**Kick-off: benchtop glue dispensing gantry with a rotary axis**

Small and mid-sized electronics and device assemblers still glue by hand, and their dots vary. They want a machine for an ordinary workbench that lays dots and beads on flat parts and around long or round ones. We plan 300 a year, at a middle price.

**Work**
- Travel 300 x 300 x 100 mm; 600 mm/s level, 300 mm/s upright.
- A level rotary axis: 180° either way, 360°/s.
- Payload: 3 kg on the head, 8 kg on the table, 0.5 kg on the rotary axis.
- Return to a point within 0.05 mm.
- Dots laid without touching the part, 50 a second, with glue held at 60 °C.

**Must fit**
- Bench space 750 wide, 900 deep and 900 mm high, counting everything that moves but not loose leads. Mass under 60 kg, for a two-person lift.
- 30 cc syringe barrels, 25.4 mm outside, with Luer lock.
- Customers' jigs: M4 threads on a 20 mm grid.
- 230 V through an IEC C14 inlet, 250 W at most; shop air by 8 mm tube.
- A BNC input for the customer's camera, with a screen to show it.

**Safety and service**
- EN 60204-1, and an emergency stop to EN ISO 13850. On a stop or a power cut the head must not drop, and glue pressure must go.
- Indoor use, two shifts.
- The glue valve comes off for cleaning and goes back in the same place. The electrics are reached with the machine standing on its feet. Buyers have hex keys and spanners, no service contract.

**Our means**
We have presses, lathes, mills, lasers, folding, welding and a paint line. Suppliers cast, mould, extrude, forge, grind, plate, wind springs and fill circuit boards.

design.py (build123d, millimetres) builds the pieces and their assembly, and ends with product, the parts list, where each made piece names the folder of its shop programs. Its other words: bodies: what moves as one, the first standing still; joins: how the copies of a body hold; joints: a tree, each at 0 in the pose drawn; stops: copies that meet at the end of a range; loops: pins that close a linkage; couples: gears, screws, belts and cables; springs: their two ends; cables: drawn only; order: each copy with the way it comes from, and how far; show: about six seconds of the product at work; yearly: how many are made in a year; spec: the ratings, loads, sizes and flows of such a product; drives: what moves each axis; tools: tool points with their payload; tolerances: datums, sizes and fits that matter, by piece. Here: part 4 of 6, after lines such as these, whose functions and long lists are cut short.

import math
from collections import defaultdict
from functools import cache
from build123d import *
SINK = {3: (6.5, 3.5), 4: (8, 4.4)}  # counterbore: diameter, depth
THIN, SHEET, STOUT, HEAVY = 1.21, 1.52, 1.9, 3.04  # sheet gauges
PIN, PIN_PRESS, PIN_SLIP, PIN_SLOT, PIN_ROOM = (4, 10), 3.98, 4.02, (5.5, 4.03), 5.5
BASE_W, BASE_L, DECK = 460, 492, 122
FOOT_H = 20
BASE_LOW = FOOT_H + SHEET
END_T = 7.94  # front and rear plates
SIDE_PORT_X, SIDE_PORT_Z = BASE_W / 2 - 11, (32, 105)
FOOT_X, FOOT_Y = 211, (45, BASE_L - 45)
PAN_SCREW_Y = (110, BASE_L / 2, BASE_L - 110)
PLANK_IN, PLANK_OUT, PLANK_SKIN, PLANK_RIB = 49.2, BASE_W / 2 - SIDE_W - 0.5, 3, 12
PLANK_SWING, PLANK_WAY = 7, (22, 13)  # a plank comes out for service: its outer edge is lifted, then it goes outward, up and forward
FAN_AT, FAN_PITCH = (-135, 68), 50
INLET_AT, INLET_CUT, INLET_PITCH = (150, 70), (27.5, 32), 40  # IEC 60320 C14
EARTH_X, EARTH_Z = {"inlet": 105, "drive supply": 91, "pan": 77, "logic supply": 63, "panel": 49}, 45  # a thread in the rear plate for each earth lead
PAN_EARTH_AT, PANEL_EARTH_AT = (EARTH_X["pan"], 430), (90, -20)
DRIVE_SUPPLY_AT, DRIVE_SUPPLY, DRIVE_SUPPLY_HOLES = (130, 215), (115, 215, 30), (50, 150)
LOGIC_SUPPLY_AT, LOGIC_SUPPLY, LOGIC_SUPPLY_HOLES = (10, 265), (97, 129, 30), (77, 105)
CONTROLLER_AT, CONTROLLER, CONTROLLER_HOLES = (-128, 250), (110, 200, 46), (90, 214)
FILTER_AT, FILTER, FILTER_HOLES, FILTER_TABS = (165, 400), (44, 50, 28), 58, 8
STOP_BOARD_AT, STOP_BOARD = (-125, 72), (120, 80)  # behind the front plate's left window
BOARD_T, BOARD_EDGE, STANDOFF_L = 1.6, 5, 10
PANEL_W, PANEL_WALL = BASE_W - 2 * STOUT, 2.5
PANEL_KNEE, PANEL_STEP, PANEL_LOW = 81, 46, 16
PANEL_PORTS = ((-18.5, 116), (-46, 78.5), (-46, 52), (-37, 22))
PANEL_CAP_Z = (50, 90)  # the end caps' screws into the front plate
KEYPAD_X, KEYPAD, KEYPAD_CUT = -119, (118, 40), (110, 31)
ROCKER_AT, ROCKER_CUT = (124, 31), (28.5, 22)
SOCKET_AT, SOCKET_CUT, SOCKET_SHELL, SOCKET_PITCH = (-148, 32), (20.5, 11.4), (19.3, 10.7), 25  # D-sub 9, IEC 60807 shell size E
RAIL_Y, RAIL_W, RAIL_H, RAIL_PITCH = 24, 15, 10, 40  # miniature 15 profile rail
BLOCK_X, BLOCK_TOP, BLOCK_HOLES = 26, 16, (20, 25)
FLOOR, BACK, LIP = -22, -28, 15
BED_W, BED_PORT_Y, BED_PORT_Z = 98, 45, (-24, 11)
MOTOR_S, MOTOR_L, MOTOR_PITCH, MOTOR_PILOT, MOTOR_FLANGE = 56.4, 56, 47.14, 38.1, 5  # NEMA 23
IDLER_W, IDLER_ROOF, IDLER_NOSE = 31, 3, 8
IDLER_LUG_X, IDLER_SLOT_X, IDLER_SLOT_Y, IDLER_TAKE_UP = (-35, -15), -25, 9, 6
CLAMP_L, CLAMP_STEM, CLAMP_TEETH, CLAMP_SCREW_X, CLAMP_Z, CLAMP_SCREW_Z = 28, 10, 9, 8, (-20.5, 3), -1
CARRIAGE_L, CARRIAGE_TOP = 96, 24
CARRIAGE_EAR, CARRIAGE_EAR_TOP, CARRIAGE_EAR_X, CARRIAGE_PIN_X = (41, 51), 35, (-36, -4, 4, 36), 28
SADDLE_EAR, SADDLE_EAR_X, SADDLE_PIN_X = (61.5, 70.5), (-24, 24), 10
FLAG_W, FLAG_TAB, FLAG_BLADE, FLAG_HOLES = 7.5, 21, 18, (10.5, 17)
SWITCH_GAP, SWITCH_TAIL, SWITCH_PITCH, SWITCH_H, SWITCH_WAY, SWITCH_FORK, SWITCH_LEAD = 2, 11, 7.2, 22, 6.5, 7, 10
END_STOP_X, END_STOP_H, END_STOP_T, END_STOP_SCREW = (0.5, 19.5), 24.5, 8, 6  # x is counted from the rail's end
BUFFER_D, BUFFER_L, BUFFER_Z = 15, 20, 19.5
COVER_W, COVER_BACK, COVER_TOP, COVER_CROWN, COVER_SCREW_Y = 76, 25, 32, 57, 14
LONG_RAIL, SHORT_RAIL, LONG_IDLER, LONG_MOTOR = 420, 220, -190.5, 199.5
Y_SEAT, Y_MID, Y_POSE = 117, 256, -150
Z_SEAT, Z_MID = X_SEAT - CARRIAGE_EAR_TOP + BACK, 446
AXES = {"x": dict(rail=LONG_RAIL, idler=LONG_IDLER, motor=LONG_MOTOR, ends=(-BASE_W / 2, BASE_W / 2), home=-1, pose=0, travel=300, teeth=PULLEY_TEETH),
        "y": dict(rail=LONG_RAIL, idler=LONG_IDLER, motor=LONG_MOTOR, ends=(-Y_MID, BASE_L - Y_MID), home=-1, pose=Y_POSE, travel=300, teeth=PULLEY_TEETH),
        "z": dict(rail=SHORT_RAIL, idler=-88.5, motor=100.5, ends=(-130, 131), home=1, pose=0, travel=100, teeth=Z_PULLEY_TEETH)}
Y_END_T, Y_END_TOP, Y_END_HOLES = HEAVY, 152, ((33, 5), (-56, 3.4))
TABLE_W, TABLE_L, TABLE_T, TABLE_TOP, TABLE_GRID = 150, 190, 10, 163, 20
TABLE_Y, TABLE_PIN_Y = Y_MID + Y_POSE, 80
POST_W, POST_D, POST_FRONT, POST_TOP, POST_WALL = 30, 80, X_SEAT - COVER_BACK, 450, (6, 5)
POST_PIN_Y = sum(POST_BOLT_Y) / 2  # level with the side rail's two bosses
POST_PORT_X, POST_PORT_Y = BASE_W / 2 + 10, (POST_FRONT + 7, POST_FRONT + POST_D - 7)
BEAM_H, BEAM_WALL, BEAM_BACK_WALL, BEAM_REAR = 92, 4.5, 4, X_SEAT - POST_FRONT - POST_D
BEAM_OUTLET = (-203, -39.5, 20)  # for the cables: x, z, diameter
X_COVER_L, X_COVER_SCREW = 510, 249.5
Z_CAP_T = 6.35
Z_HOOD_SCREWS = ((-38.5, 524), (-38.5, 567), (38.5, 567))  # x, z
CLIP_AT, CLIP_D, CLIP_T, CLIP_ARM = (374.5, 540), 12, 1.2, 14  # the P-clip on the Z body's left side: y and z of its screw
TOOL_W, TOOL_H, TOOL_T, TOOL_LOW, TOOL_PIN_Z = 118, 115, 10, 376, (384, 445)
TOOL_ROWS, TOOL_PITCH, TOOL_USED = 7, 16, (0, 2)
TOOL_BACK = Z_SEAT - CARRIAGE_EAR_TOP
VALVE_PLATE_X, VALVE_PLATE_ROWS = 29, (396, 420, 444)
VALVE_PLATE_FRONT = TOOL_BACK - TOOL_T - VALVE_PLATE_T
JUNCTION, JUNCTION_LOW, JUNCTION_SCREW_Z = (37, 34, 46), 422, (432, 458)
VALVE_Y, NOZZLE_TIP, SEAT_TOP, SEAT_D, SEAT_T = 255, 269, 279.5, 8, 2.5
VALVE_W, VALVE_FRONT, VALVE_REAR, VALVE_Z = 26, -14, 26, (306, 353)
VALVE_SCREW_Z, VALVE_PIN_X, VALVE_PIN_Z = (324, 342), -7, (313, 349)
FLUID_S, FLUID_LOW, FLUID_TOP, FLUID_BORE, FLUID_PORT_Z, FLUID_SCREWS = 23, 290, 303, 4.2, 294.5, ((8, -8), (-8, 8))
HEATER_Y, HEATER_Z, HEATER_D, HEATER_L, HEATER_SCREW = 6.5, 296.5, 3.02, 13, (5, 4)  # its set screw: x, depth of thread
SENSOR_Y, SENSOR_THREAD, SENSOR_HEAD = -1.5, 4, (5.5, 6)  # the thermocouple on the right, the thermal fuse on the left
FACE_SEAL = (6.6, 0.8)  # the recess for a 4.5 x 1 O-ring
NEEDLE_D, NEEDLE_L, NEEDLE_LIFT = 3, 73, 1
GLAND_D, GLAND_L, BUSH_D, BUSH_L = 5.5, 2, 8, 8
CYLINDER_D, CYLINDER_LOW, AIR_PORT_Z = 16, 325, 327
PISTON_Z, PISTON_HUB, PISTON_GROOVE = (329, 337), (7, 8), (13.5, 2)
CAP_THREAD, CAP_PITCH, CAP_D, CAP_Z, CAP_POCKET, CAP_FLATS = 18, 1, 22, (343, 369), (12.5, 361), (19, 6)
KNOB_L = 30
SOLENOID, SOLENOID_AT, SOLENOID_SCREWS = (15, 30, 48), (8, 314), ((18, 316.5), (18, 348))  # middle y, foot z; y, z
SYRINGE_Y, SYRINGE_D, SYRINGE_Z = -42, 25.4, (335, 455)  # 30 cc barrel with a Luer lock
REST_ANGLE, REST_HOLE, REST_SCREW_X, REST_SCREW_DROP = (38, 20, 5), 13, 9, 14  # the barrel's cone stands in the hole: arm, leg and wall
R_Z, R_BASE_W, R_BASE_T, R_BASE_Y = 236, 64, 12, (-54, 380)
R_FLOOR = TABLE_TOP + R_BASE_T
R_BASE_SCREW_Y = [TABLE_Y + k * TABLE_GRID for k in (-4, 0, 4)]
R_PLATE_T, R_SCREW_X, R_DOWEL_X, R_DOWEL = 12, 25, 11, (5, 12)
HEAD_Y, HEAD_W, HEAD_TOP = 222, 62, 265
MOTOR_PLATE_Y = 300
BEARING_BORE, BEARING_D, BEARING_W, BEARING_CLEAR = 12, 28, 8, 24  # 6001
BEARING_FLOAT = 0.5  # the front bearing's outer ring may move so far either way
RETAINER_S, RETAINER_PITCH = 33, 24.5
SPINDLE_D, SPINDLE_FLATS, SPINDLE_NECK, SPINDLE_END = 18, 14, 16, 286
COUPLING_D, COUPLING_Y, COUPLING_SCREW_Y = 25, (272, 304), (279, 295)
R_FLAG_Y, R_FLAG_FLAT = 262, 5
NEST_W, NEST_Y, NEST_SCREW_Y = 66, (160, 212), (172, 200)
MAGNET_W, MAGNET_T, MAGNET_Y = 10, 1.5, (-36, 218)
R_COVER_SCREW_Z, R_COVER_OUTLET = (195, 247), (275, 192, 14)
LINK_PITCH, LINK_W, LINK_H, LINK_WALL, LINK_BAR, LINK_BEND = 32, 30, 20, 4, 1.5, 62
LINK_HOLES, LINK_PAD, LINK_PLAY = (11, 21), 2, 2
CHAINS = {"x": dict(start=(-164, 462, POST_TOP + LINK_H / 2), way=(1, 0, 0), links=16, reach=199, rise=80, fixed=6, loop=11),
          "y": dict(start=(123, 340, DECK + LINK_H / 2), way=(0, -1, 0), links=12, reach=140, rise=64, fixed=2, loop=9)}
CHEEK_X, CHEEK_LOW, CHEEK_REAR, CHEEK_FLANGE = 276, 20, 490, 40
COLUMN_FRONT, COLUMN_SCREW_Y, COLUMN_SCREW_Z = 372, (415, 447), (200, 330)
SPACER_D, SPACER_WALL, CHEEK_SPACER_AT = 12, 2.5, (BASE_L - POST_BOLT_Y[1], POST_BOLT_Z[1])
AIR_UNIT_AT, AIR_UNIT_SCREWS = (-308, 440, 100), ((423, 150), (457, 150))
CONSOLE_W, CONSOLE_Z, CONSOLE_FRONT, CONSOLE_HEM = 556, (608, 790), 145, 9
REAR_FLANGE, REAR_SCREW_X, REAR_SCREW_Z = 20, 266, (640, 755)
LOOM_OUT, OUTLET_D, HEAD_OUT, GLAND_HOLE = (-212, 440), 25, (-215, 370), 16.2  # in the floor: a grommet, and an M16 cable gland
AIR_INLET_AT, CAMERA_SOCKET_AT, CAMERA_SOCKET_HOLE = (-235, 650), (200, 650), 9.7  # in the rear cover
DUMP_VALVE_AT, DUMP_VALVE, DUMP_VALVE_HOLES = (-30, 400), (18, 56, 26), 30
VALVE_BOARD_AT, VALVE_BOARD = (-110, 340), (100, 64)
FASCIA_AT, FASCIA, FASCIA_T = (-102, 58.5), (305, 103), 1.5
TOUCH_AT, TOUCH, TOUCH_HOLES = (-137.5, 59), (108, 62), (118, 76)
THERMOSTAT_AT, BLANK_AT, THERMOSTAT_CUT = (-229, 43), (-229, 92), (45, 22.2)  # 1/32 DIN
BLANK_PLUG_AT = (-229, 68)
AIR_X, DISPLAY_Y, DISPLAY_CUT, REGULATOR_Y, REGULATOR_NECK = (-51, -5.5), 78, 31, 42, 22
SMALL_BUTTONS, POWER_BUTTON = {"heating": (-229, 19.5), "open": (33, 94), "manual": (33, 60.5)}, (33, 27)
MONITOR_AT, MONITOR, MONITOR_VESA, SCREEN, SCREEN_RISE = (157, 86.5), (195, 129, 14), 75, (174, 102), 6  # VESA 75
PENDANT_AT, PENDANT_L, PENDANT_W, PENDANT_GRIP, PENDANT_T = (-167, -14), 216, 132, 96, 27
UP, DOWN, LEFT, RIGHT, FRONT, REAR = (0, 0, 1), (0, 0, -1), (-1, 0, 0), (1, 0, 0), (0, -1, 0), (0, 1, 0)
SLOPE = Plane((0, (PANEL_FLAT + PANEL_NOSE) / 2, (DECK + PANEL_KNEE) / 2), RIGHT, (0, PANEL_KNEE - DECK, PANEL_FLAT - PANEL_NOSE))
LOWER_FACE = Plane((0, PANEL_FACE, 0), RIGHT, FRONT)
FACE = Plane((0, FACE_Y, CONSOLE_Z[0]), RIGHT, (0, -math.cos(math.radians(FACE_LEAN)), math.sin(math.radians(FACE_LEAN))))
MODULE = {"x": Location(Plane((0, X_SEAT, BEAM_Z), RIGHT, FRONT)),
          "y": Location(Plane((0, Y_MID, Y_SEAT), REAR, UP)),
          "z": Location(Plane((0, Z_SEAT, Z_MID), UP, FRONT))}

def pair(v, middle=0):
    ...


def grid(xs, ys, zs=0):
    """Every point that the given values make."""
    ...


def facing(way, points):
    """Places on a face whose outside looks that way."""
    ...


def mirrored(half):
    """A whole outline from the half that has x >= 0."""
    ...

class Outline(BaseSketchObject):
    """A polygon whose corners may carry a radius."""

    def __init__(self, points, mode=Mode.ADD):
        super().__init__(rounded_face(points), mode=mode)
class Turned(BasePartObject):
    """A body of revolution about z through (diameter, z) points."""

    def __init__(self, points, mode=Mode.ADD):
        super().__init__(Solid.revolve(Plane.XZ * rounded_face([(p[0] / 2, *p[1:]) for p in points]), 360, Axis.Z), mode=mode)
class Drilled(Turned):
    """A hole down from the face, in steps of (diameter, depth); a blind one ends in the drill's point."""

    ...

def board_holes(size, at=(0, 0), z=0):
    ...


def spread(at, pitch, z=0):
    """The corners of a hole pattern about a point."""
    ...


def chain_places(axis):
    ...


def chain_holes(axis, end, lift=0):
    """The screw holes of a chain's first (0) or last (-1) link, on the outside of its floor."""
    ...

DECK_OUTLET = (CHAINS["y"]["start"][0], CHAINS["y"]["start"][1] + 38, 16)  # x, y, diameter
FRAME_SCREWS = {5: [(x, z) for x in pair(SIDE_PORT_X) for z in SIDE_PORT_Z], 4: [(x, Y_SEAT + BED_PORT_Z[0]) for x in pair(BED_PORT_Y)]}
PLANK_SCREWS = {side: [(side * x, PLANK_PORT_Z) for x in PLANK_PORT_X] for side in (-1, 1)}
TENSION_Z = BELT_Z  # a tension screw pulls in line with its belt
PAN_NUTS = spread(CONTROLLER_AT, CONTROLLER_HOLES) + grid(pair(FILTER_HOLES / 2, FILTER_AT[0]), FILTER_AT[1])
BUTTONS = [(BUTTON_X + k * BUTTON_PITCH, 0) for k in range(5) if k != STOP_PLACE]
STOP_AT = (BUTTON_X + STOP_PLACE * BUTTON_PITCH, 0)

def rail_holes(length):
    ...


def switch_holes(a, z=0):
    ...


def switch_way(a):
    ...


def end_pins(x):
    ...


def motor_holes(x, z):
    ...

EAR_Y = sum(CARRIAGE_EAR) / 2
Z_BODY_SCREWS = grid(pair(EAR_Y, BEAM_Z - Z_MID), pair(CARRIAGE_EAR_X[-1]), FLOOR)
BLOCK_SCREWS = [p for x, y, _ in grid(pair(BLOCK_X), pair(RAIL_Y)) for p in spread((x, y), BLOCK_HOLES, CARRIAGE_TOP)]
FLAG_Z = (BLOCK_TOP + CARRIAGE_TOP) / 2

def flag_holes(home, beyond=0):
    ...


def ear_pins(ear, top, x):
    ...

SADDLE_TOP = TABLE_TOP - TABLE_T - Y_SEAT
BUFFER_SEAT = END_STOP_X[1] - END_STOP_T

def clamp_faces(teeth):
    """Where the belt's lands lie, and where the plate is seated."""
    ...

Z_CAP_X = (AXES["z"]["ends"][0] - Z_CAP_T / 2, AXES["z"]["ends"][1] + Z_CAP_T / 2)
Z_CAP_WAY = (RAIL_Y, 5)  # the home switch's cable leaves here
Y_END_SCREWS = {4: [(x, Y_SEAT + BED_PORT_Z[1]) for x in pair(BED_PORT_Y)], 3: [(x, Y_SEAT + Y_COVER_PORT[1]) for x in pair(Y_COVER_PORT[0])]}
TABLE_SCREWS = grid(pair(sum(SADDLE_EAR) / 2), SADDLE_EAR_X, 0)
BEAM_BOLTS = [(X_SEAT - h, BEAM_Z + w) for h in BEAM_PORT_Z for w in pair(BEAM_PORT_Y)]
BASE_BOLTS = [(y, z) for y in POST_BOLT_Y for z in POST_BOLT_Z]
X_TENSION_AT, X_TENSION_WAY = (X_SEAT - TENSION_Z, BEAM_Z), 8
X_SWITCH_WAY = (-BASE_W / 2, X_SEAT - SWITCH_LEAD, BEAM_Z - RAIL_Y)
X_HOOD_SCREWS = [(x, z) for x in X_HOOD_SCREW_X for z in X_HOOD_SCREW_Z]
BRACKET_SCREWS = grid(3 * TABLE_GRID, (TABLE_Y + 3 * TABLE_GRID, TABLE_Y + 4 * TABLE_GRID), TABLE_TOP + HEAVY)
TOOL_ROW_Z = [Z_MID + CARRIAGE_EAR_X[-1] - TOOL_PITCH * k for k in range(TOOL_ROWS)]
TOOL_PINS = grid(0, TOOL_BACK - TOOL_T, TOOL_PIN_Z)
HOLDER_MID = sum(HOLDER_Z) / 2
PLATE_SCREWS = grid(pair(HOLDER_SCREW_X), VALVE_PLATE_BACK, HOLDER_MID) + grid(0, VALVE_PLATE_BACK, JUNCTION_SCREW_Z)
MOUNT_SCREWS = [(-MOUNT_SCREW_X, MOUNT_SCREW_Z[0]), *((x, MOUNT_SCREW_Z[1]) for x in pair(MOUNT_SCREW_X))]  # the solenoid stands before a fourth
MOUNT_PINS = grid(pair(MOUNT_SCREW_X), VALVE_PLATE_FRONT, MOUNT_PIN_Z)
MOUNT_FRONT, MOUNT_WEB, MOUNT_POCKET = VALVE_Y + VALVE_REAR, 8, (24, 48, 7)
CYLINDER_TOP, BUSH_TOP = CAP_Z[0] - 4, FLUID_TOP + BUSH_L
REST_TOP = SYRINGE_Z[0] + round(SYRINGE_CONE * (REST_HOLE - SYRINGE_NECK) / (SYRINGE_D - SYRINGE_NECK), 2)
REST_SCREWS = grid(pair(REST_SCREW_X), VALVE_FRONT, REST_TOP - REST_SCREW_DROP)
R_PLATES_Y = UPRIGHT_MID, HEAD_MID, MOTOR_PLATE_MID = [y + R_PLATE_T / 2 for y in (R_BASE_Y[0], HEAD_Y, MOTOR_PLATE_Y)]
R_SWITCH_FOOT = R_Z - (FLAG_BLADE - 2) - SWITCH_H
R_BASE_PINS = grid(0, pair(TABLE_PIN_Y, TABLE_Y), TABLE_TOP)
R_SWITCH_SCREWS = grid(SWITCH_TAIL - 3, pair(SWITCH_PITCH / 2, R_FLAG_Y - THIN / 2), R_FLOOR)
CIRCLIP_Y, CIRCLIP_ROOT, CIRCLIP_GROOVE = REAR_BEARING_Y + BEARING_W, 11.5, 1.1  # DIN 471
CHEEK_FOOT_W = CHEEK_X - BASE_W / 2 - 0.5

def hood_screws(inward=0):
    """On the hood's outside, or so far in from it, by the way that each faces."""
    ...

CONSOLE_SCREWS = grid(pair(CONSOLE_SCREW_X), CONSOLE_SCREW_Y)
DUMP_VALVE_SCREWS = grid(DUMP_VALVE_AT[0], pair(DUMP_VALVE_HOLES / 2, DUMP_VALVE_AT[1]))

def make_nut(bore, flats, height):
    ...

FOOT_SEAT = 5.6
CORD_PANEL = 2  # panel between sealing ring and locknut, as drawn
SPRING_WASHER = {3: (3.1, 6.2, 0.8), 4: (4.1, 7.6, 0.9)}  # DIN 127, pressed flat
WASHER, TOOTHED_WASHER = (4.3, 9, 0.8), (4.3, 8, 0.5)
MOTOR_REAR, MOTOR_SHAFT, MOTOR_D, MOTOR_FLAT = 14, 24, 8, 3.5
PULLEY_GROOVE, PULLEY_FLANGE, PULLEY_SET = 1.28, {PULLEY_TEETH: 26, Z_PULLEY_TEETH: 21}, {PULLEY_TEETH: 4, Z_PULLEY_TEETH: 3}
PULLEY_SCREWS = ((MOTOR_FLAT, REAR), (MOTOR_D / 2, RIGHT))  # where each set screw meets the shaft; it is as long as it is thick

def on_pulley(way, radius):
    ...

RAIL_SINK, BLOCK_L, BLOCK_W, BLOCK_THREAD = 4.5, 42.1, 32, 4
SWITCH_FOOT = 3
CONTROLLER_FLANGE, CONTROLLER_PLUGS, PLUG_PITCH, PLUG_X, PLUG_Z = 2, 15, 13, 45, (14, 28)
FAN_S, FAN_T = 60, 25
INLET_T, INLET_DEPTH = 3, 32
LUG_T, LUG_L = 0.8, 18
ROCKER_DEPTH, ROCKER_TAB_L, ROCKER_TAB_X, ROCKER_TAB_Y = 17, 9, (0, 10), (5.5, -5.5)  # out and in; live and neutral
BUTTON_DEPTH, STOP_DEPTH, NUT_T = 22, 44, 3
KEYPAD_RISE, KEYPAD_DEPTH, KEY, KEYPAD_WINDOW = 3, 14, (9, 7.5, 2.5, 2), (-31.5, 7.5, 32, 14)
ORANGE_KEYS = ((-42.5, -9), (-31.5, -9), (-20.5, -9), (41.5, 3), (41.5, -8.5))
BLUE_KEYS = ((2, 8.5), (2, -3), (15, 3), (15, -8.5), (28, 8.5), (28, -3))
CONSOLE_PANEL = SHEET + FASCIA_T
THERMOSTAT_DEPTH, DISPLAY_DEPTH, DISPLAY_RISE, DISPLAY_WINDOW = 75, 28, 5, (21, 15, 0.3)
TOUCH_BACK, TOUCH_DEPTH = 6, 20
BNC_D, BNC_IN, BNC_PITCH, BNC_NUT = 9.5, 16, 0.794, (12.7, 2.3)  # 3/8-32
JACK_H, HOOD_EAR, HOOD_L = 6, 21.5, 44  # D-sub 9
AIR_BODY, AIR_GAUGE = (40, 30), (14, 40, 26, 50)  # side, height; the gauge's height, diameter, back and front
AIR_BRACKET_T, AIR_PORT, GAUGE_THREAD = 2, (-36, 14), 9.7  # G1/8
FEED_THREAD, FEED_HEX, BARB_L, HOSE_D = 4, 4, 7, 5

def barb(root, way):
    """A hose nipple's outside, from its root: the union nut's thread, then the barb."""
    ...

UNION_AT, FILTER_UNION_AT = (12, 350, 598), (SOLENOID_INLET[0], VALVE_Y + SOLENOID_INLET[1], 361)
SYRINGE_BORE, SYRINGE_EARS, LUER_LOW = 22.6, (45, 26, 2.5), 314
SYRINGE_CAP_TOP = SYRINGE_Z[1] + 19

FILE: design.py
def make_syringe_cap():
    """A plug in the barrel, and a bridge whose hooks twist under the barrel's ears."""
    top, ear, under = SYRINGE_Z[1], SYRINGE_EARS[0] / 2 + 1.5, SYRINGE_Z[1] - SYRINGE_EARS[2]
    with BuildPart() as cap:
        with BuildSketch(Plane.XZ):
            Outline(mirrored([(ear, top), (ear, under), (ear - 6, under), (ear - 6, under - 4, 1), (ear + 4, under - 4, 2), (ear + 4, top + 4, 2), (8, top + 8, 3)]))
        extrude(amount=7, both=True)
        Turned([(0, top - 10), (SYRINGE_BORE - 2, top - 10), (SYRINGE_BORE, top - 8), (SYRINGE_BORE, top), (SYRINGE_D + 1, top), (SYRINGE_D + 1, top + 4, 1.5), (11, top + 9), (9, SYRINGE_CAP_TOP), (0, SYRINGE_CAP_TOP)])
        with Locations((0, 0, SYRINGE_CAP_TOP)):
            Drilled((2.5, 30))
    return cap.part


def make_luer_fitting():
    low = SYRINGE_Z[0] - 9
    with BuildPart() as fitting:
        with Locations((0, 0, low - 5)):
            add(make_nut(2.5, 9, 5))
        Turned([*barb(LUER_LOW + BARB_L, -1)[::-1], (4, LUER_LOW + BARB_L), (4, low + 7), (2.5, low + 7)])
    return fitting.part


# ================================================================ where each copy stands, and the order of assembly
PLACES, BODIES, JOINS, ORDER, SCREWS = defaultdict(list), defaultdict(list, frame=[]), [], [], {}
HOME = Location()


class Bench:
    """The steps that build one group. Places and ways are given in its frame, and what it books rides on its body."""

    def __init__(self, body="frame", frame=HOME, steps=None):
        self.body, self.frame, self.steps = body, frame, [] if steps is None else steps

    def on(self, body=None, frame=None):
        return Bench(body or self.body, frame or self.frame, self.steps)

    def point(self, p):
        return [round(v, 3) for v in (self.frame * Pos(p)).position]

    def way(self, v):
        return [round(a - b, 5) for a, b in zip((self.frame * Pos(v)).position, self.frame.position)]

    def book(self, name, *places):
        first = len(PLACES[name]) + 1
        PLACES[name] += [self.frame * (at if isinstance(at, Location) else Pos(at)) for at in places or [HOME]]
        copies = [f"{name}-{k}" for k in range(first, len(PLACES[name]) + 1)]
        BODIES[self.body] += copies
        return copies

    def put(self, copies, way=None, travel=0, **words):
        self.steps.append({"put": copies, **({"from": self.way(way), "travel": travel} if way else {}), **words})
        return copies

    def fit(self, name, way=None, travel=0, *places, **words):
        return self.put(self.book(name, *places), way, travel, **words)

    def screw(self, kind, m, length, way, points, lock=False):
        """Axles, tension screws, set screws in hubs, and the short screws that hold thin sheet on a moving axis are bought with thread lock."""
        lock = lock or (kind == "button" and length <= 10 and self.body != "frame")
        name = f"{kind.capitalize()} screw M{m}x{length}" + " with thread lock" * lock
        SCREWS[name] = (kind, m, length)
        return self.fit(name, way, length + 8, *facing(way, points))

    def take(self, name, group, way, travel):
        ORDER.append({"group": name, "steps": group.steps})
        self.put(["@" + name], way, travel)


def join(copies, other, how):
    JOINS.extend([copy, other[0], how] for copy in copies)


def turn_about(point):
    """Half a turn about an upright line: it brings a right-hand piece to the left."""
    return Pos(point) * Rot(0, 0, 180) * Pos(-Vector(point))


def clinch_nuts(bench, sheet, m, way, points):
    join(bench.fit(f"Clinch nut M{m}", way, 6, *facing(way, points)), sheet, "press")


def fit_pins(bench, piece, way, points):
    join(bench.fit("Locating pin", way, PIN[1], *[at * Pos(0, 0, -PIN[1] / 2) for at in facing(way, points)]), piece, "press")


def plug_in(bench, name, at):
    """A D-sub plug on the socket at that place, with its two screws."""
    socket = bench.on(frame=bench.frame * at)
    socket.fit(name, UP, 12)
    socket.screw("cap", 3, 25, UP, grid(pair(SOCKET_PITCH / 2), 0, JACK_H + HOOD_EAR))

# ---------------------------------------------------------------- linear axes
CARRIES = {"x": ("frame", "carriage"), "y": ("frame", "table"), "z": ("carriage", "head")}  # the fixed and the moving body
UNITS = {}  # each axis' copies, by what they do


def stepper(bench, axis, at, shaft_at, kind="Motor"):
    """A motor on a bench of its own."""
    motor = Bench(bench.body, bench.frame)
    case = motor.book(f"{kind} flange", at) + motor.book(f"{kind} stator", at) + (motor.book("Motor brake", at) if kind != "Motor" else [])
    shaft = motor.on("spindle" if axis == "r" else f"{axis} motor").book(f"{kind} shaft", shaft_at)
    motor.put(case + shaft)
    UNITS[axis] = {"motor": [case[1], shaft[0]]}
    return motor


def fit_drive(bench, axis):
    """Rails, motor, belt and idler go into the profile."""
    a = AXES[axis]
    pulley, wheel = ("Z pulley", "Z idler") if axis == "z" else ("Pulley", "Idler")
    bench.fit("Long rail" if a["rail"] == LONG_RAIL else "Short rail", UP, 30, *grid(0, pair(RAIL_Y)))
    bench.screw("cap", 3, 10, UP, grid(rail_holes(a["rail"]), pair(RAIL_Y), RAIL_H - RAIL_SINK))
    face, m = Pos(a["motor"], 0, BACK), PULLEY_SET[a["teeth"]]
    motor = stepper(bench, axis, face, face, "Brake motor" if axis == "z" else "Motor")
    rotor = motor.on(f"{axis} motor", bench.frame * Pos(a["motor"], 0, 0))
    UNITS[axis]["pulley"], = rotor.fit(pulley, UP, 25)
    for radius, way in PULLEY_SCREWS:
        rotor.screw("set", m, m, way, on_pulley(way, radius + m), lock=True)
    bench.take(f"{axis} motor", motor, DOWN, 70)
    bench.screw("cap", 4, 10, DOWN, motor_holes(a["motor"], BACK - MOTOR_FLANGE))
    belt, idler, seat = Bench(bench.body, bench.frame), (a["idler"], 0, 0), clamp_faces(a["teeth"])[1]
    UNITS[axis]["belt"], = belt.fit("Long belt" if a["rail"] == LONG_RAIL else "Short belt", None, 0, idler)
    clamp = belt.on(CARRIES[axis][1], bench.frame * Pos(a["pose"], 0, 0))
    UNITS[axis]["clamp"], = clamp.fit("Z belt clamp" if axis == "z" else "Belt clamp", UP, 20)
    clamp.fit("Clamp plate", REAR, 10, (0, seat, 0))
    clamp.screw("button", 3, 8, REAR, grid(pair(CLAMP_SCREW_X), seat + SHEET, CLAMP_SCREW_Z))
    bench.take(f"{axis} belt", belt, UP, 40)
    block = Bench(bench.body, bench.frame)
    block.fit("Idler block", None, 0, idler)
    UNITS[axis]["idler"], _ = block.put(block.on(f"{axis} idler").book(f"{wheel} wheel", idler) + block.book(f"{wheel} sleeve", idler), DOWN, 25)
    block.screw("button", 5, 16, UP, [(a["idler"], 0, IDLER_ROOF)], lock=True)
    bench.take(f"{axis} idler", block, UP, 40)
    bench.fit("Shoulder screw", UP, 35, *grid(a["idler"] + IDLER_SLOT_X, pair(IDLER_SLOT_Y), FLOOR))


def fit_end_stop(bench, a, end):
    stop = bench.on(frame=bench.frame * Location(Plane((end * a["rail"] / 2, -a["home"] * RAIL_Y, 0), (end, 0, 0), UP)))
    stop.fit("End stop", UP, 30)
    stop.screw("button", 4, 16, UP, [(END_STOP_SCREW, 0, END_STOP_T)], lock=True)
    stop.fit("Buffer", LEFT, END_STOP_T + 4, *facing(LEFT, [(BUFFER_SEAT, 0, BUFFER_Z)]))


def fit_carriage(bench, axis):
    """Blocks and carriage, and what ends their travel."""
    a, home = AXES[axis], AXES[axis]["home"]
    moving = bench.on(CARRIES[axis][1], bench.frame * Pos(a["pose"], 0, 0))
    fit_end_stop(bench, a, -1)
    for x in pair(BLOCK_X):
        moving.fit("Long rail block" if a["rail"] == LONG_RAIL else "Short rail block", RIGHT, a["ends"][1] - a["pose"] - x + BLOCK_L, *grid(x, pair(RAIL_Y)))
    fit_end_stop(bench, a, 1)
    slide = Bench(moving.body, moving.frame)
    fit_pins(slide, slide.fit("Saddle" if axis == "y" else "Carriage"), UP, ear_pins(SADDLE_EAR, SADDLE_TOP, SADDLE_PIN_X) if axis == "y" else ear_pins(CARRIAGE_EAR, CARRIAGE_EAR_TOP, CARRIAGE_PIN_X))
    slide.fit("Home flag", (home, 0, 0), 15, Location(Plane((home * CARRIAGE_L / 2, home * (RAIL_Y + THIN / 2), FLAG_Z), (0, home, 0), (home, 0, 0))))
    slide.screw("button", 3, 6, (home, 0, 0), flag_holes(home, THIN))
    bench.take(f"{axis} slide", slide, UP, 20)
    moving.screw("cap", 3, 8, UP, [(x, y, z - SINK[3][1]) for x, y, z in BLOCK_SCREWS])
    moving.screw("cap", 4, 12, UP, grid(pair(CLAMP_SCREW_X), 0, CARRIAGE_TOP - SINK[4][1]))
    bench.fit("Home switch", (home, 0, 0), 60, Location(Plane((home * (a["rail"] / 2 + SWITCH_GAP), home * RAIL_Y, 0), (home, 0, 0), UP)))
    bench.screw("cap", 3, 8, UP, switch_holes(a, SWITCH_FOOT))
    if axis == "y":
        join(bench.fit("Long cable bush", UP, 45, switch_way(a)), UNITS[axis]["profile"], "snap")


def linear_module(axis, profile):
    bench = Bench(CARRIES[axis][0], MODULE[axis])
    body = bench.fit(profile)
    if axis != "z":
        for way, x in zip((LEFT, RIGHT), AXES[axis]["ends"]):
            fit_pins(bench, body, way, end_pins(x))
    fit_drive(bench, axis)
    UNITS[axis]["profile"] = body
    return bench


def chain_body(axis, k):
    chain = CHAINS[axis]
    return "frame" if k < chain["fixed"] else CARRIES[axis][1] if k == chain["links"] - 1 else f"{axis} link {k + 1}"


def fit_chain_end(bench, axis, end):
    way = DOWN if end else UP
    bench.fit("Chain moving end" if end else "Chain fixed end", way, 25, chain_places(axis)[end])
    bench.screw("button", 3, 8 if end else 6, way, chain_holes(axis, end, LINK_BAR + LINK_PAD * (end != 0)))


def fit_chain(bench, axis):
    """The links are clipped together, one by one, between the two ends."""
    for k, at in list(enumerate(chain_places(axis)))[1:-1]:
        bench.put(bench.on(chain_body(axis, k)).book("Chain link", at), in_place="opened")


# ---------------------------------------------------------------- base
def fit_earth_lug(bench, at, sheet=0):
    """A ring terminal between a toothed washer, which bites the metal, and a spring washer: in a thread of the plate, or on a stud through the sheet with a nut."""
    lug, low = bench.on(frame=Location(at)), TOOTHED_WASHER[2]
    top = low + LUG_T + SPRING_WASHER[4][2]
    if sheet:
        lug.screw("button", 4, 10, DOWN, [(0, 0, -sheet)])
    lug.fit("Toothed washer M4", UP, 10)
    lug.fit("Earth terminal", UP, 10, (0, 0, low))
    lug.fit("Spring washer M4", UP, 10, (0, 0, low + LUG_T))
    if sheet:
        lug.fit("Earth nut", UP, 10, (0, 0, top))
    else:
        lug.screw("button", 4, 8, UP, [(0, 0, top)])


def build_rear_plate():
    bench, back = Bench(), BASE_L + END_T
    bench.fit("Rear plate")
    fan = Location(Plane((FAN_AT[0], BASE_L, FAN_AT[1]), RIGHT, FRONT))
    bench.put(bench.book("Fan frame", fan) + bench.book("Fan rotor", fan), FRONT, 10)
    bench.screw("cap", 4, 30, FRONT, [(x, BASE_L - FAN_T, z) for x, z, _ in spread(FAN_AT, (FAN_PITCH, FAN_PITCH))])
    bench.fit("Mains inlet", REAR, 40, Location(Plane((INLET_AT[0], back, INLET_AT[1]), LEFT, REAR)))
    bench.screw("countersunk", 3, 10, REAR, grid(pair(INLET_PITCH / 2, INLET_AT[0]), back + INLET_T, INLET_AT[1]))
    for x in EARTH_X.values():
        fit_earth_lug(bench, Plane((x, BASE_L, EARTH_Z), UP, FRONT))
    return bench


def fit_standoffs(bench, sheet, size, at, low):
    join(bench.fit("Board standoff", UP, 15, *board_holes(size, at, low)), sheet, "press")


def fit_board(bench, name, size, at, low):
    bench.fit(name, UP, 20, (*at, low + STANDOFF_L))
    bench.screw("button", 3, 6, UP, board_holes(size, at, low + STANDOFF_L + BOARD_T))


FILTER_Z = BASE_LOW + FILTER[2] / 2


def build_pan():
    bench = Bench()
    pan = bench.fit("Pan")
    clinch_nuts(bench, pan, 4, DOWN, [(x, y, FOOT_H) for x, y, _ in PAN_NUTS])
    fit_standoffs(bench, pan, STOP_BOARD, STOP_BOARD_AT, FOOT_H)
    fit_earth_lug(bench, Plane((*PAN_EARTH_AT, BASE_LOW), REAR, UP), SHEET)
    fit_board(bench, "Stop board", STOP_BOARD, STOP_BOARD_AT, FOOT_H)
    for name, at, holes, m, length in (("Drive supply", DRIVE_SUPPLY_AT, DRIVE_SUPPLY_HOLES, 4, 6), ("Logic supply", LOGIC_SUPPLY_AT, LOGIC_SUPPLY_HOLES, 3, 4)):
        bench.fit(name, UP, 40, (*at, BASE_LOW))
        bench.fit(f"Spring washer M{m}", DOWN, 5, *facing(DOWN, spread(at, holes, FOOT_H)))  # no screw goes in further than the 4 and 2 that the supplies allow
        bench.screw("button", m, length, DOWN, spread(at, holes, FOOT_H - SPRING_WASHER[m][2]))
    bench.fit("Controller", UP, 40, (*CONTROLLER_AT, BASE_LOW))
    bench.screw("button", 4, 6, UP, spread(CONTROLLER_AT, CONTROLLER_HOLES, BASE_LOW + CONTROLLER_FLANGE))
    case = bench.fit("Mains filter", UP, 40, (*FILTER_AT, BASE_LOW))
    bench.screw("button", 4, 6, UP, grid(pair(FILTER_HOLES / 2, FILTER_AT[0]), FILTER_AT[1], BASE_LOW + 1))
    for way in (FRONT, REAR):
        tabs = grid(pair(FILTER_TABS, FILTER_AT[0]), FILTER_AT[1] + way[1] * FILTER[1] / 2, FILTER_Z)
        join(bench.fit("Receptacle", way, 12, *[Location(Plane(p, UP, way)) for p in tabs]), case, "press")  # its rolled edges grip the tab
    return bench


def fit_button(bench, d, points, front, panel, kind="Push"):
    bench.fit(f"{kind} button {d}", UP, 30, *[(p[0], p[1], front) for p in points])
    bench.fit(f"Button nut M{d}", DOWN, 25, *[(p[0], p[1], front - panel - NUT_T) for p in points])


def build_front_panel():
    bench = Bench()
    panel = bench.fit("Front panel")
    fit_earth_lug(bench, Plane((*PANEL_EARTH_AT, PANEL_LOW + PANEL_WALL), LEFT, UP), PANEL_WALL)
    slope, lower = bench.on(frame=Location(SLOPE)), bench.on(frame=Location(LOWER_FACE))
    fit_button(slope, 19, BUTTONS, 0, PANEL_WALL)
    slope.put(slope.book("Stop button", STOP_AT) + slope.book("Stop button head", STOP_AT), UP, 50)
    slope.fit("Button nut M22", DOWN, 45, (*STOP_AT, -PANEL_WALL - NUT_T))
    keypad, field = slope.book("Keypad", (KEYPAD_X, 0)), slope.on(frame=slope.frame * Pos(KEYPAD_X, 0, KEYPAD_RISE - 0.5))
    slope.put(keypad + field.book("Keypad window", KEYPAD_WINDOW[:2]) + field.book("Program key", *ORANGE_KEYS) + field.book("Jog key", *BLUE_KEYS), UP, 20)
    rocker = lower.put(lower.book("Rocker case", ROCKER_AT) + lower.book("Rocker", ROCKER_AT), UP, 30)
    join([keypad[0], rocker[0]], panel, "snap")
    tabs = [Location(Plane((ROCKER_AT[0] + x, ROCKER_AT[1] + y, z), RIGHT, DOWN)) for x, y, z in grid(ROCKER_TAB_X, ROCKER_TAB_Y, -ROCKER_DEPTH)]
    join(lower.fit("Receptacle", DOWN, 12, *tabs), rocker, "press")
    lower.fit("Pendant socket", UP, 15, SOCKET_AT)
    lower.fit("Jack post", UP, 10, *grid(pair(SOCKET_PITCH / 2, SOCKET_AT[0]), SOCKET_AT[1], 1))
    for way, x in ((LEFT, -BASE_W / 2), (RIGHT, PANEL_W / 2)):
        bench.fit("Panel cap", way, 10, (x, 0, 0))
        bench.screw("button", 3, 10, way, [(way[0] * BASE_W / 2, y, z) for y, z in PANEL_PORTS])
    return bench


def fit_plank(bench, name, side, at):
    """It comes in from the front, under the table's edge, and swings down on its inner edge."""
    out, up = PLANK_WAY
    plank = bench.put(bench.book(name, at), turn={"at": [side * PLANK_IN, 0, DECK], "axis": REAR, "angle": -side * PLANK_SWING}, path=[[side * out, 0, 0], [0, 0, up], [0, -BASE_L - 2 * END_T, 0]])
    bench.screw("cap", 4, 16, FRONT, [(x, -END_T, z) for x, z in PLANK_SCREWS[side]])
    bench.screw("button", 4, 16, REAR, [(x, BASE_L + END_T, z) for x, z in PLANK_SCREWS[side]])
    return plank


OTHER_SIDE = turn_about((0, BASE_L / 2, 0))


def build_base(bench):
    """The left plank and the front panel stay off, so that every later lead is plugged in from above."""
    y_module = linear_module("y", "Y bed")
    fit_carriage(y_module, "y")
    bench.fit("Front plate")
    bench.take("Y module", y_module, REAR, 20)
    for way, at in ((RIGHT, HOME), (LEFT, OTHER_SIDE)):
        fit_pins(bench, bench.fit("Side rail", REAR, 20, at), way, grid(way[0] * BASE_W / 2, POST_PIN_Y, SIDE_PORT_Z))
    for m, holes in FRAME_SCREWS.items():
        bench.screw("cap", m, 4 * m, FRONT, [(x, -END_T, z) for x, z in holes])
    bench.screw("cap", 4, 50, FRONT, [(0, -END_T, Y_SEAT + TENSION_Z)], lock=True)
    bench.take("rear plate", build_rear_plate(), REAR, 40)
    for m, holes in FRAME_SCREWS.items():
        bench.screw("button", m, 4 * m, REAR, [(x, BASE_L + END_T, z) for x, z in holes])
    bench.take("pan", build_pan(), DOWN, 60)
    bench.screw("button", 4, 8, DOWN, grid(pair(FOOT_X), PAN_SCREW_Y, FOOT_H))
    bench.fit("Foot", DOWN, 10, *grid(pair(FOOT_X), FOOT_Y, FOOT_H))
    bench.screw("cap", 6, 16, DOWN, grid(pair(FOOT_X), FOOT_Y, FOOT_H - FOOT_SEAT))
    plank = fit_plank(bench, "Right plank", 1, HOME)
    join(bench.fit("Deck grommet", UP, 15, (*DECK_OUTLET[:2], DECK)), plank, "snap")
    for way, plate, face in ((FRONT, 0, -Y_END_T), (REAR, BASE_L + Y_END_T, BASE_L + Y_END_T)):
        bench.fit("Y end plate", way, 10, (0, plate, 0))
        bench.screw("button", 4, 12, way, [(x, face, z) for x, z in Y_END_SCREWS[4]])
    bench.fit("Y cover", UP, 20, MODULE["y"])
    for way, face in ((FRONT, -Y_END_T), (REAR, BASE_L + Y_END_T)):
        bench.screw("button", 3, 10, way, [(x, face, z) for x, z in Y_END_SCREWS[3]])


def close_base(bench):
    """For service these two come off again, with the machine standing: the stop board and the controller's plugs lie under them."""
    fit_plank(bench, "Left plank", -1, OTHER_SIDE)
    bench.take("front panel", build_front_panel(), FRONT, 40)
    for way in (LEFT, RIGHT):
        bench.screw("button", 3, 8, way, grid(way[0] * BASE_W / 2, -END_T / 2, PANEL_CAP_Z))


# ---------------------------------------------------------------- table and rotary fixture
SPINDLE = Location(Plane((0, 0, R_Z), RIGHT, REAR))
R_MOTOR_FACE = (0, MOTOR_PLATE_Y + R_PLATE_T, R_Z)


def build_support(plate, way, y, play=0):
    """A plate with its bearing and the retainer over it."""
    bench = Bench("table")
    bench.fit(plate)
    seat = bench.on(frame=Location(Plane((0, y, R_Z), RIGHT, way)))
    rings = seat.put(seat.book("Bearing outer ring", (0, 0, -BEARING_W - play)) + seat.on("spindle").book("Bearing inner ring", (0, 0, -BEARING_W - play)), UP, 12)
    join(rings[1:], ["Spindle-1"], "press")  # the journals are ground to k5, and drawn at the nominal size
    seat.fit("Retainer", UP, 10)
    seat.screw("button", 3, 8, UP, spread((0, 0), (RETAINER_PITCH, RETAINER_PITCH), STOUT))
    return bench


def build_spindle_line():
    bench = Bench("table")
    spindle = bench.on("spindle", SPINDLE)
    bar = spindle.fit("Spindle")
    join(bench.on("spindle").fit("Magnetic strip", UP, 10, (0, sum(MAGNET_Y) / 2, R_Z + SPINDLE_FLATS / 2 - MAGNET_T)), bar, "glue")
    spindle.on(frame=HOME).fit("Nest plate", DOWN, 10, (0, 0, R_Z - SPINDLE_FLATS / 2))
    spindle.screw("button", 4, 8, REAR, grid(0, SPINDLE_FLATS / 2 + STOUT, NEST_SCREW_Y))
    bench.take("headstock", build_support("Head plate", REAR, HEAD_Y + R_PLATE_T), REAR, 70)
    join(spindle.fit("Circlip", UP, 55, (0, 0, CIRCLIP_Y)), ["Spindle-1"], "snap")
    spindle.fit("Home flag", REAR, 10, Location(Plane((0, R_FLAG_FLAT, R_FLAG_Y), UP, REAR)))
    spindle.screw("button", 3, 6, REAR, grid(0, R_FLAG_FLAT + THIN, [R_FLAG_Y - v for v in FLAG_HOLES]))
    bench.take("tailstock", build_support("Front upright", FRONT, R_BASE_Y[0], BEARING_FLOAT), FRONT, 15)
    return bench


def build_fixture():
    bench = Bench("table")
    base = bench.fit("Rotary base")
    join(bench.fit("Dowel", UP, 12, *grid(pair(R_DOWEL_X), R_PLATES_Y, R_FLOOR - R_DOWEL[1] / 2)), base, "press")  # m6 in H7 is only a light drive fit; the two blind holes keep them
    fit_pins(bench, base, DOWN, R_BASE_PINS)
    bench.fit("Switch riser", UP, 10)
    bench.fit("Home switch", UP, 10, (R_SWITCH_SCREWS[0][0] - SWITCH_TAIL, R_FLAG_Y - THIN / 2, R_SWITCH_FOOT))
    bench.screw("cap", 3, 35, UP, [(x, y, R_SWITCH_FOOT + SWITCH_FOOT) for x, y, _ in R_SWITCH_SCREWS])
    bench.take("spindle line", build_spindle_line(), UP, 60)
    bench.fit("Motor plate", UP, 20)
    bench.screw("cap", 4, 16, DOWN, grid(pair(R_SCREW_X), R_PLATES_Y, TABLE_TOP + SINK[4][1]))
    spindle = bench.on("spindle", SPINDLE)
    spindle.fit("Coupling", UP, 50)
    bench.take("r motor", stepper(bench, "r", Location(Plane(R_MOTOR_FACE, UP, FRONT)), Location(Plane(R_MOTOR_FACE, RIGHT, FRONT))), REAR, 30)
    bench.screw("cap", 4, 12, REAR, grid(pair(MOTOR_PITCH / 2), R_MOTOR_FACE[1] + MOTOR_FLANGE, pair(MOTOR_PITCH / 2, R_Z)))
    spindle.screw("set", 4, 8, FRONT, [(0, -flat - 8, y) for flat, y in zip((R_FLAG_FLAT, MOTOR_FLAT), COUPLING_SCREW_Y)], lock=True)
    bench.fit("Rotary cover", UP, 95)
    hood = Bench("table")
    cover = hood.fit("Rotary side plate")
    join(hood.fit("Housing grommet", RIGHT, 10, *facing(RIGHT, [(HEAD_W / 2 + THIN, *R_COVER_OUTLET[:2])])), cover, "snap")
    bench.take("rotary side plate", hood, RIGHT, 10)
    for way in (LEFT, RIGHT):
        bench.screw("button", 3, 6, way, grid(way[0] * (HEAD_W / 2 + THIN), (HEAD_MID, MOTOR_PLATE_MID), R_COVER_SCREW_Z))
    return bench


def build_table(bench):
    table = bench.on("table")
    table.fit("Table", UP, 20, (0, TABLE_Y, TABLE_TOP))
    table.screw("cap", 4, 12, UP, [(x, TABLE_Y + y, TABLE_TOP - SINK[4][1]) for x, y, _ in TABLE_SCREWS])
    bracket = Bench("table")
    clinch_nuts(bracket, bracket.fit("Chain bracket"), 3, UP, chain_holes("y", -1, -HEAVY))
    fit_chain_end(bracket, "y", -1)
    table.take("chain bracket", bracket, UP, 20)
    table.screw("button", 4, 10, UP, BRACKET_SCREWS)
    fit_chain_end(bench, "y", 0)
    fit_chain(bench, "y")
    table.take("rotary fixture", build_fixture(), UP, 25)
    table.screw("cap", 4, 16, UP, grid(pair(TABLE_GRID), R_BASE_SCREW_Y, R_FLOOR - SINK[4][1]))


# ---------------------------------------------------------------- bridge and Z
POST_SEAT = BASE_W / 2 + POST_WALL[0]  # where the bolts' heads bear


def build_bridge(bench):
    """Left post, beam and right post each go sideways onto their pins, which hold them square while they are bolted."""
    left = Bench()
    post = left.fit("Left post")
    join(left.fit("Short cable bush", RIGHT, 12, *facing(RIGHT, [X_SWITCH_WAY])), post, "snap")
    bench.take("left post", left, LEFT, 20)
    bench.screw("cap", 6, 12, LEFT, [(-POST_SEAT, y, z) for y, z in BASE_BOLTS])
    beam = linear_module("x", "X beam")
    fit_carriage(beam, "x")
    bench.take("beam", beam, RIGHT, 20)
    bench.screw("cap", 5, 16, LEFT, [(-POST_SEAT, y, z) for y, z in BEAM_BOLTS])
    bench.fit("Right post", RIGHT, 20)
    for m, length, bolts in ((5, 16, BEAM_BOLTS), (6, 12, BASE_BOLTS)):
        bench.screw("cap", m, length, RIGHT, [(POST_SEAT, y, z) for y, z in bolts])
    bench.screw("cap", 4, 20, LEFT, [(-POST_SEAT, *X_TENSION_AT)], lock=True)
    module = bench.on(frame=MODULE["x"])
    bench.fit("Post cap", UP, 10, (0, 0, POST_TOP), turn_about((0, POST_FRONT + POST_D / 2, 0)) * Pos(0, 0, POST_TOP))
    bench.screw("button", 4, 10, UP, grid(pair(POST_PORT_X), POST_PORT_Y, POST_TOP + STOUT))
    module.fit("X cover", UP, 20)
    module.screw("button", 4, 12, UP, grid(pair(X_COVER_SCREW), pair(COVER_SCREW_Y), COVER_TOP))
    bench.fit("X motor cover", REAR, 40)
    bench.screw("button", 3, 6, REAR, [(x, POST_FRONT + POST_D + THIN, z) for x, z in X_HOOD_SCREWS])
    fit_chain_end(bench, "x", 0)
    join(module.fit("Beam cable bush", REAR, 15, *facing(REAR, [(BEAM_OUTLET[0], BEAM_H / 2, BEAM_OUTLET[1])])), UNITS["x"]["profile"], "snap")


def build_z(bench):
    body = linear_module("z", "Z body")
    hood = Bench("carriage")
    clinch_nuts(hood, hood.fit("Z motor cover"), 3, UP, chain_holes("x", -1, -THIN))
    fit_chain_end(hood, "x", -1)
    body.take("Z motor cover", hood, DOWN, 100)
    body.on(frame=HOME).screw("button", 3, 6, REAR, [(x, Z_SEAT - BACK + THIN, z) for x, z in Z_HOOD_SCREWS])
    z = bench.on("carriage", MODULE["z"])
    z.take("Z body", body, UP, 130)
    z.screw("cap", 4, 12, UP, Z_BODY_SCREWS)
    fit_carriage(z, "z")
    for way, x in zip((LEFT, RIGHT), Z_CAP_X):
        cap = z.fit("Z cap", way, 10, (x, 0, 0))
        z.screw("button", 4, 16, way, grid(x + way[0] * Z_CAP_T / 2, pair(BED_PORT_Y), BED_PORT_Z))
    join(z.fit("Short cable bush", RIGHT, 12, *facing(RIGHT, [(Z_CAP_X[1] + Z_CAP_T / 2, *Z_CAP_WAY)])), cap, "snap")
    z.screw("button", 4, 25, LEFT, [(Z_CAP_X[0] - Z_CAP_T / 2, 0, TENSION_Z)], lock=True)
    clip = z.on(frame=Location(Plane((-BED_W / 2, CLIP_AT[0] + CLIP_ARM, CLIP_AT[1]), FRONT, LEFT)))
    clip.fit("P-clip", UP, 10)
    clip.fit("Washer M4", UP, 10, (CLIP_ARM, 0, 2 * CLIP_T))
    clip.screw("button", 4, 8, UP, [(CLIP_ARM, 0, 2 * CLIP_T + WASHER[2])])
    z.fit("Z cover", UP, 20)
    z.screw("button", 3, 12, UP, grid(Z_CAP_X, pair(COVER_SCREW_Y), COVER_TOP))
    fit_chain(bench, "x")


# ---------------------------------------------------------------- head
VALVE = Pos(0, VALVE_Y, 0)
KNOB_SEAT = PISTON_Z[1] + PISTON_HUB[1] + NEEDLE_LIFT + KNOB_L
JUNCTION_SOCKET = (0, VALVE_PLATE_FRONT - JUNCTION[1] / 2, JUNCTION_LOW + JUNCTION[2])


def build_valve():
    plunger = Bench("needle", VALVE)
    piston = plunger.fit("Piston")
    join(plunger.fit("Needle", DOWN, 20), piston, "press")
    plunger.fit("Piston O-ring", UP, 15, (0, 0, sum(PISTON_Z) / 2))
    fluid = Bench("head", VALVE)
    fluid.fit("Fluid body")
    fluid.fit("Needle O-ring", UP, 8, (0, 0, FLUID_TOP - 1.5 * GLAND_L))
    fluid.fit("Face O-ring", DOWN, 5, (0, 0, SEAT_TOP + FACE_SEAL[1] / 2))
    fluid.fit("Nozzle", DOWN, 10)
    fluid.fit("Nozzle nut", DOWN, 25)
    inlet, = facing(FRONT, [(0, -FLUID_S / 2, FLUID_PORT_Z)])
    fluid.put(fluid.book("Feed fitting", inlet) + fluid.book("Feed nut", inlet * Pos(0, 0, FEED_HEX)), FRONT, 10)
    for name, way in (("Thermocouple", RIGHT), ("Thermal fuse", LEFT)):
        fluid.fit(name, way, 10, *facing(way, [(way[0] * FLUID_S / 2, SENSOR_Y, HEATER_Z)]))
    fluid.fit("Heater", RIGHT, 20, *facing(RIGHT, [(FLUID_S / 2 - HEATER_L, HEATER_Y, HEATER_Z)]))
    fluid.screw("set", 3, 3, REAR, [(HEATER_SCREW[0], HEATER_Y + 1.5 + 3, HEATER_Z)], lock=True)
    bench = Bench("head", VALVE)
    fit_pins(bench, bench.fit("Valve body"), REAR, grid(VALVE_PIN_X, VALVE_REAR, VALVE_PIN_Z))
    bench.fit("Needle O-ring", DOWN, 15, (0, 0, BUSH_TOP + 1.5 * GLAND_L))
    bench.fit("Needle bush", DOWN, 15)
    bench.fit("Heat shield", DOWN, 10)
    bench.take("fluid section", fluid, DOWN, 10)
    bench.screw("cap", 3, 25, DOWN, [(x, y, FLUID_LOW) for x, y in FLUID_SCREWS])
    bench.take("plunger", plunger, UP, 90)
    bench.fit("Valve spring", UP, 20, (0, 0, PISTON_Z[1]))
    bench.fit("Valve cap", UP, 20)
    knob = Bench("head", VALVE)
    knob.fit("Stroke knob", None, 0, (0, 0, KNOB_SEAT))
    knob.fit("Lock nut", DOWN, 30, (0, 0, CAP_Z[1]))
    bench.take("stroke knob", knob, UP, 25)
    bench.fit("Face O-ring", RIGHT, 5, *facing(RIGHT, [(VALVE_W / 2 - FACE_SEAL[1] / 2, 0, AIR_PORT_Z)]))
    bench.fit("Solenoid", RIGHT, 10)
    bench.fit("Solenoid elbow", FRONT, 10)
    bench.screw("cap", 3, 20, RIGHT, [(VALVE_W / 2 + SOLENOID[0], y, z) for y, z in SOLENOID_SCREWS])
    bench.fit("Syringe rest", FRONT, 10, Pos(0, VALVE_FRONT, REST_TOP) * Rot(180, 0, 0))
    bench.screw("cap", 3, 10, FRONT, [(x, y - REST_ANGLE[2], z) for x, y, z in REST_SCREWS])
    bench = bench.on(frame=HOME)
    bench.fit("Valve mount", REAR, 10)
    bench.screw("cap", 4, 16, REAR, grid(0, MOUNT_FRONT + MOUNT_WEB, VALVE_SCREW_Z))
    return bench


def build_dispenser():
    bench = Bench("head")
    fit_pins(bench, bench.fit("Valve plate"), FRONT, MOUNT_PINS)
    bench.put(bench.book("Syringe holder", VALVE) + bench.book("Junction box", (0, VALVE_PLATE_FRONT, JUNCTION_LOW)), FRONT, 20)
    bench.screw("cap", 3, 12, REAR, [(x, y - SINK[3][1], z) for x, y, z in PLATE_SCREWS])
    return bench

def build_head(bench):
    head = bench.on("head")
    plate = Bench("head")
    fit_pins(plate, plate.fit("Tool plate"), FRONT, TOOL_PINS)
    head.take("tool plate", plate, FRONT, 20)
    head.screw("cap", 4, 12, FRONT, grid(pair(EAR_Y), TOOL_BACK - TOOL_T + SINK[4][1], [TOOL_ROW_Z[k] for k in TOOL_USED]))
    head.take("dispenser", build_dispenser(), FRONT, 20)
    head.screw("cap", 4, 12, FRONT, grid(pair(VALVE_PLATE_X), VALVE_PLATE_FRONT + SINK[4][1], VALVE_PLATE_ROWS[:2]))
    head.take("valve", build_valve(), FRONT, 20)
    head.screw("cap", 4, 30, FRONT, [(x, MOUNT_FRONT + SINK[4][1], z) for x, z in MOUNT_SCREWS])
    plug_in(head, "Valve plug", Pos(JUNCTION_SOCKET))
    syringe = head.on(frame=VALVE * Pos(0, SYRINGE_Y, 0))
    barrel = syringe.fit("Syringe", UP, 80)
    on_barrel, = facing(RIGHT, [(SYRINGE_D / 2, 0, HOLDER_MID)])
    syringe.put(syringe.book("Syringe screw", on_barrel) + syringe.book("Syringe screw tip", on_barrel), RIGHT, 14)
    bench.on("carriage").fit("Tube union", FRONT, 40, *facing(RIGHT, [UNION_AT]))
    join(head.fit("Line filter", UP, 15, FILTER_UNION_AT), ["Solenoid elbow-1"], "press")  # the elbow's toothed collet grips its stem
    luer = syringe.put(syringe.book("Luer fitting") + syringe.book("Luer nut", *facing(DOWN, [(0, 0, LUER_LOW + BARB_L)])), DOWN, 10)
    join(luer[:1], barrel, "press")  # a Luer lock: the taper seals, and a two-start thread holds
    join(syringe.fit("Syringe cap", UP, 15, turn={"at": syringe.point((0, 0, 0)), "axis": UP, "angle": 90}), barrel, "press")  # a twist lock: its hooks hold, and its own O-ring seals


# ---------------------------------------------------------------- cheeks and console
AIR_UNIT = Pos(AIR_UNIT_AT)


def build_cheek(name, way):
    bench, side = Bench(), way[0]
    cheek = bench.fit(name)
    if side < 0:
        clinch_nuts(bench, cheek, 4, RIGHT, [(-CHEEK_X, y, z) for y, z in AIR_UNIT_SCREWS])
    column = bench.fit("Cheek column", (-side, 0, 0), 45, HOME if side > 0 else turn_about((0, (COLUMN_FRONT + CHEEK_REAR) / 2, 0)))
    foot = bench.fit("Cheek foot", (-side, 0, 0), 10, (CHEEK_X - CHEEK_FOOT_W if side > 0 else -CHEEK_X, 0, 0))
    join(column + foot, cheek, "weld")
    join(foot, column, "weld")
    return bench


def build_console():
    bench, floor = Bench(), CONSOLE_Z[0]
    sheet, face = bench.fit("Console face"), bench.on(frame=Location(FACE))
    clinch_nuts(bench, sheet, 4, UP, [(x, y, floor + SHEET) for x, y, _ in CONSOLE_SCREWS])
    join(face.fit("Screen standoff", DOWN, 10, *facing(DOWN, spread(TOUCH_AT, TOUCH_HOLES))), sheet, "press")
    fit_standoffs(bench, sheet, VALVE_BOARD, VALVE_BOARD_AT, floor)
    clinch_nuts(bench, sheet, 3, DOWN, [(x, y, floor) for x, y, _ in DUMP_VALVE_SCREWS])
    for way, holes in hood_screws(2 * SHEET).items():
        clinch_nuts(bench, sheet, 4, -Vector(way), holes)
    join(bench.fit("Console grommet", DOWN, 10, (*LOOM_OUT, floor + SHEET)), sheet, "snap")
    face.fit("Fascia", UP, 10)
    fit_button(face, 16, [SMALL_BUTTONS["heating"], SMALL_BUTTONS["open"]], FASCIA_T, CONSOLE_PANEL, "Latching")
    fit_button(face, 16, [SMALL_BUTTONS["manual"]], FASCIA_T, CONSOLE_PANEL)
    fit_button(face, 19, [POWER_BUTTON], FASCIA_T, CONSOLE_PANEL, "Latching")
    face.put(face.book("Touchscreen", TOUCH_AT) + face.book("Touchscreen glass", TOUCH_AT), DOWN, 20)
    face.screw("button", 3, 6, DOWN, spread(TOUCH_AT, TOUCH_HOLES, -TOUCH_BACK - 2))
    face.put(face.book("Monitor", MONITOR_AT) + face.book("Monitor screen", (MONITOR_AT[0], MONITOR_AT[1] + SCREEN_RISE, MONITOR[2] - 2)), UP, 20)
    face.screw("button", 4, 6, DOWN, spread(MONITOR_AT, (MONITOR_VESA, MONITOR_VESA), -SHEET))
    for name, at, depth in (("Temperature controller", THERMOSTAT_AT, THERMOSTAT_DEPTH), ("Blank plate", BLANK_AT, 10), ("Blank plug", BLANK_PLUG_AT, 10)):
        join(face.fit(name, UP, depth + 5, (*at, FASCIA_T)), sheet, "snap")
    for x in AIR_X:
        display = face.put(face.book("Pressure display", (x, DISPLAY_Y, FASCIA_T)) + face.book("Pressure display window", (x, DISPLAY_Y + 2.5, FASCIA_T + DISPLAY_RISE)), UP, DISPLAY_DEPTH + 5)
        join(display[:1], sheet, "snap")
        join(display[1:], display, "glue")  # the window comes bonded to the bought unit
        regulator = face.put(face.book("Regulator", (x, REGULATOR_Y, FASCIA_T)) + face.book("Regulator knob", (x, REGULATOR_Y, FASCIA_T)), DOWN, 30)
        join(regulator[1:], regulator, "press")  # the knob turns to set the pressure, and locks when it is pushed in
    face.fit("Regulator nut", UP, 30, *grid(AIR_X, REGULATOR_Y, FASCIA_T))
    bench.put([copy for name in ("Gland body", "Gland seal", "Gland dome nut") for copy in bench.book(name, (*HEAD_OUT, floor + SHEET))], UP, 15)
    bench.fit("Gland locknut", DOWN, 10, (*HEAD_OUT, floor + CORD_PANEL))
    fit_board(bench, "Valve board", VALVE_BOARD, VALVE_BOARD_AT, floor)
    bench.fit("Dump valve", UP, 20, (*DUMP_VALVE_AT, floor + SHEET))
    bench.screw("cap", 3, 30, UP, [(x, y, floor + SHEET + DUMP_VALVE[2]) for x, y, _ in DUMP_VALVE_SCREWS])
    hood = Bench()
    clinch_nuts(hood, hood.fit("Console hood"), 4, FRONT, grid(pair(REAR_SCREW_X), CHEEK_REAR - SHEET, REAR_SCREW_Z))
    bench.take("hood", hood, UP, 190)
    for way, holes in hood_screws().items():
        bench.screw("button", 4, 6, way, holes)
    back, outside = Bench(), CHEEK_REAR + THIN
    cover = back.fit("Console rear cover")
    join(back.fit("Air grommet", REAR, 10, *facing(REAR, [(AIR_INLET_AT[0], outside, AIR_INLET_AT[1])])), cover, "snap")
    socket, = facing(REAR, [(CAMERA_SOCKET_AT[0], outside, CAMERA_SOCKET_AT[1])])
    back.fit("Camera socket", REAR, 20, socket)
    back.fit("Camera socket nut", FRONT, 20, socket * Pos(0, 0, -THIN - BNC_NUT[1]))
    bench.take("rear cover", back, REAR, 20)
    bench.screw("button", 4, 6, REAR, grid(pair(REAR_SCREW_X), outside, REAR_SCREW_Z))
    return bench


def build_canopy(bench):
    for name, way in (("Left cheek", LEFT), ("Right cheek", RIGHT)):
        side = way[0]
        bench.fit("Cheek spacer", way, 10, *facing(way, [(side * BASE_W / 2, *CHEEK_SPACER_AT)]))
        bench.take(name.lower(), build_cheek(name, way), way, 60)
        bench.screw("button", 5, 8, way, grid(side * (BASE_W / 2 + POST_W + SHEET), COLUMN_SCREW_Y, COLUMN_SCREW_Z))
        bench.screw("button", 6, 55, way, [(side * (CHEEK_X + STOUT), *CHEEK_SPACER_AT)])
    bench.take("console", build_console(), UP, 30)
    bench.screw("button", 4, 6, DOWN, [(x, y, CONSOLE_Z[0] - STOUT) for x, y, _ in CONSOLE_SCREWS])
    gauge = AIR_UNIT * Location(Plane((0, 0, AIR_GAUGE[0]), z_dir=LEFT))
    regulator = bench.put(bench.book("Filter regulator", AIR_UNIT) + bench.book("Filter regulator knob", AIR_UNIT), LEFT, 20)
    join(regulator[1:], regulator, "press")  # the knob turns to set the pressure, and locks when it is pushed in
    bench.fit("Air gauge", LEFT, 15, gauge)
    bench.screw("button", 4, 8, LEFT, [(-CHEEK_X - STOUT - AIR_BRACKET_T, y, z) for y, z in AIR_UNIT_SCREWS])


PENDANT = Pos(*PENDANT_AT, DECK)
PANEL_SOCKET = Location(LOWER_FACE) * Pos(SOCKET_AT)
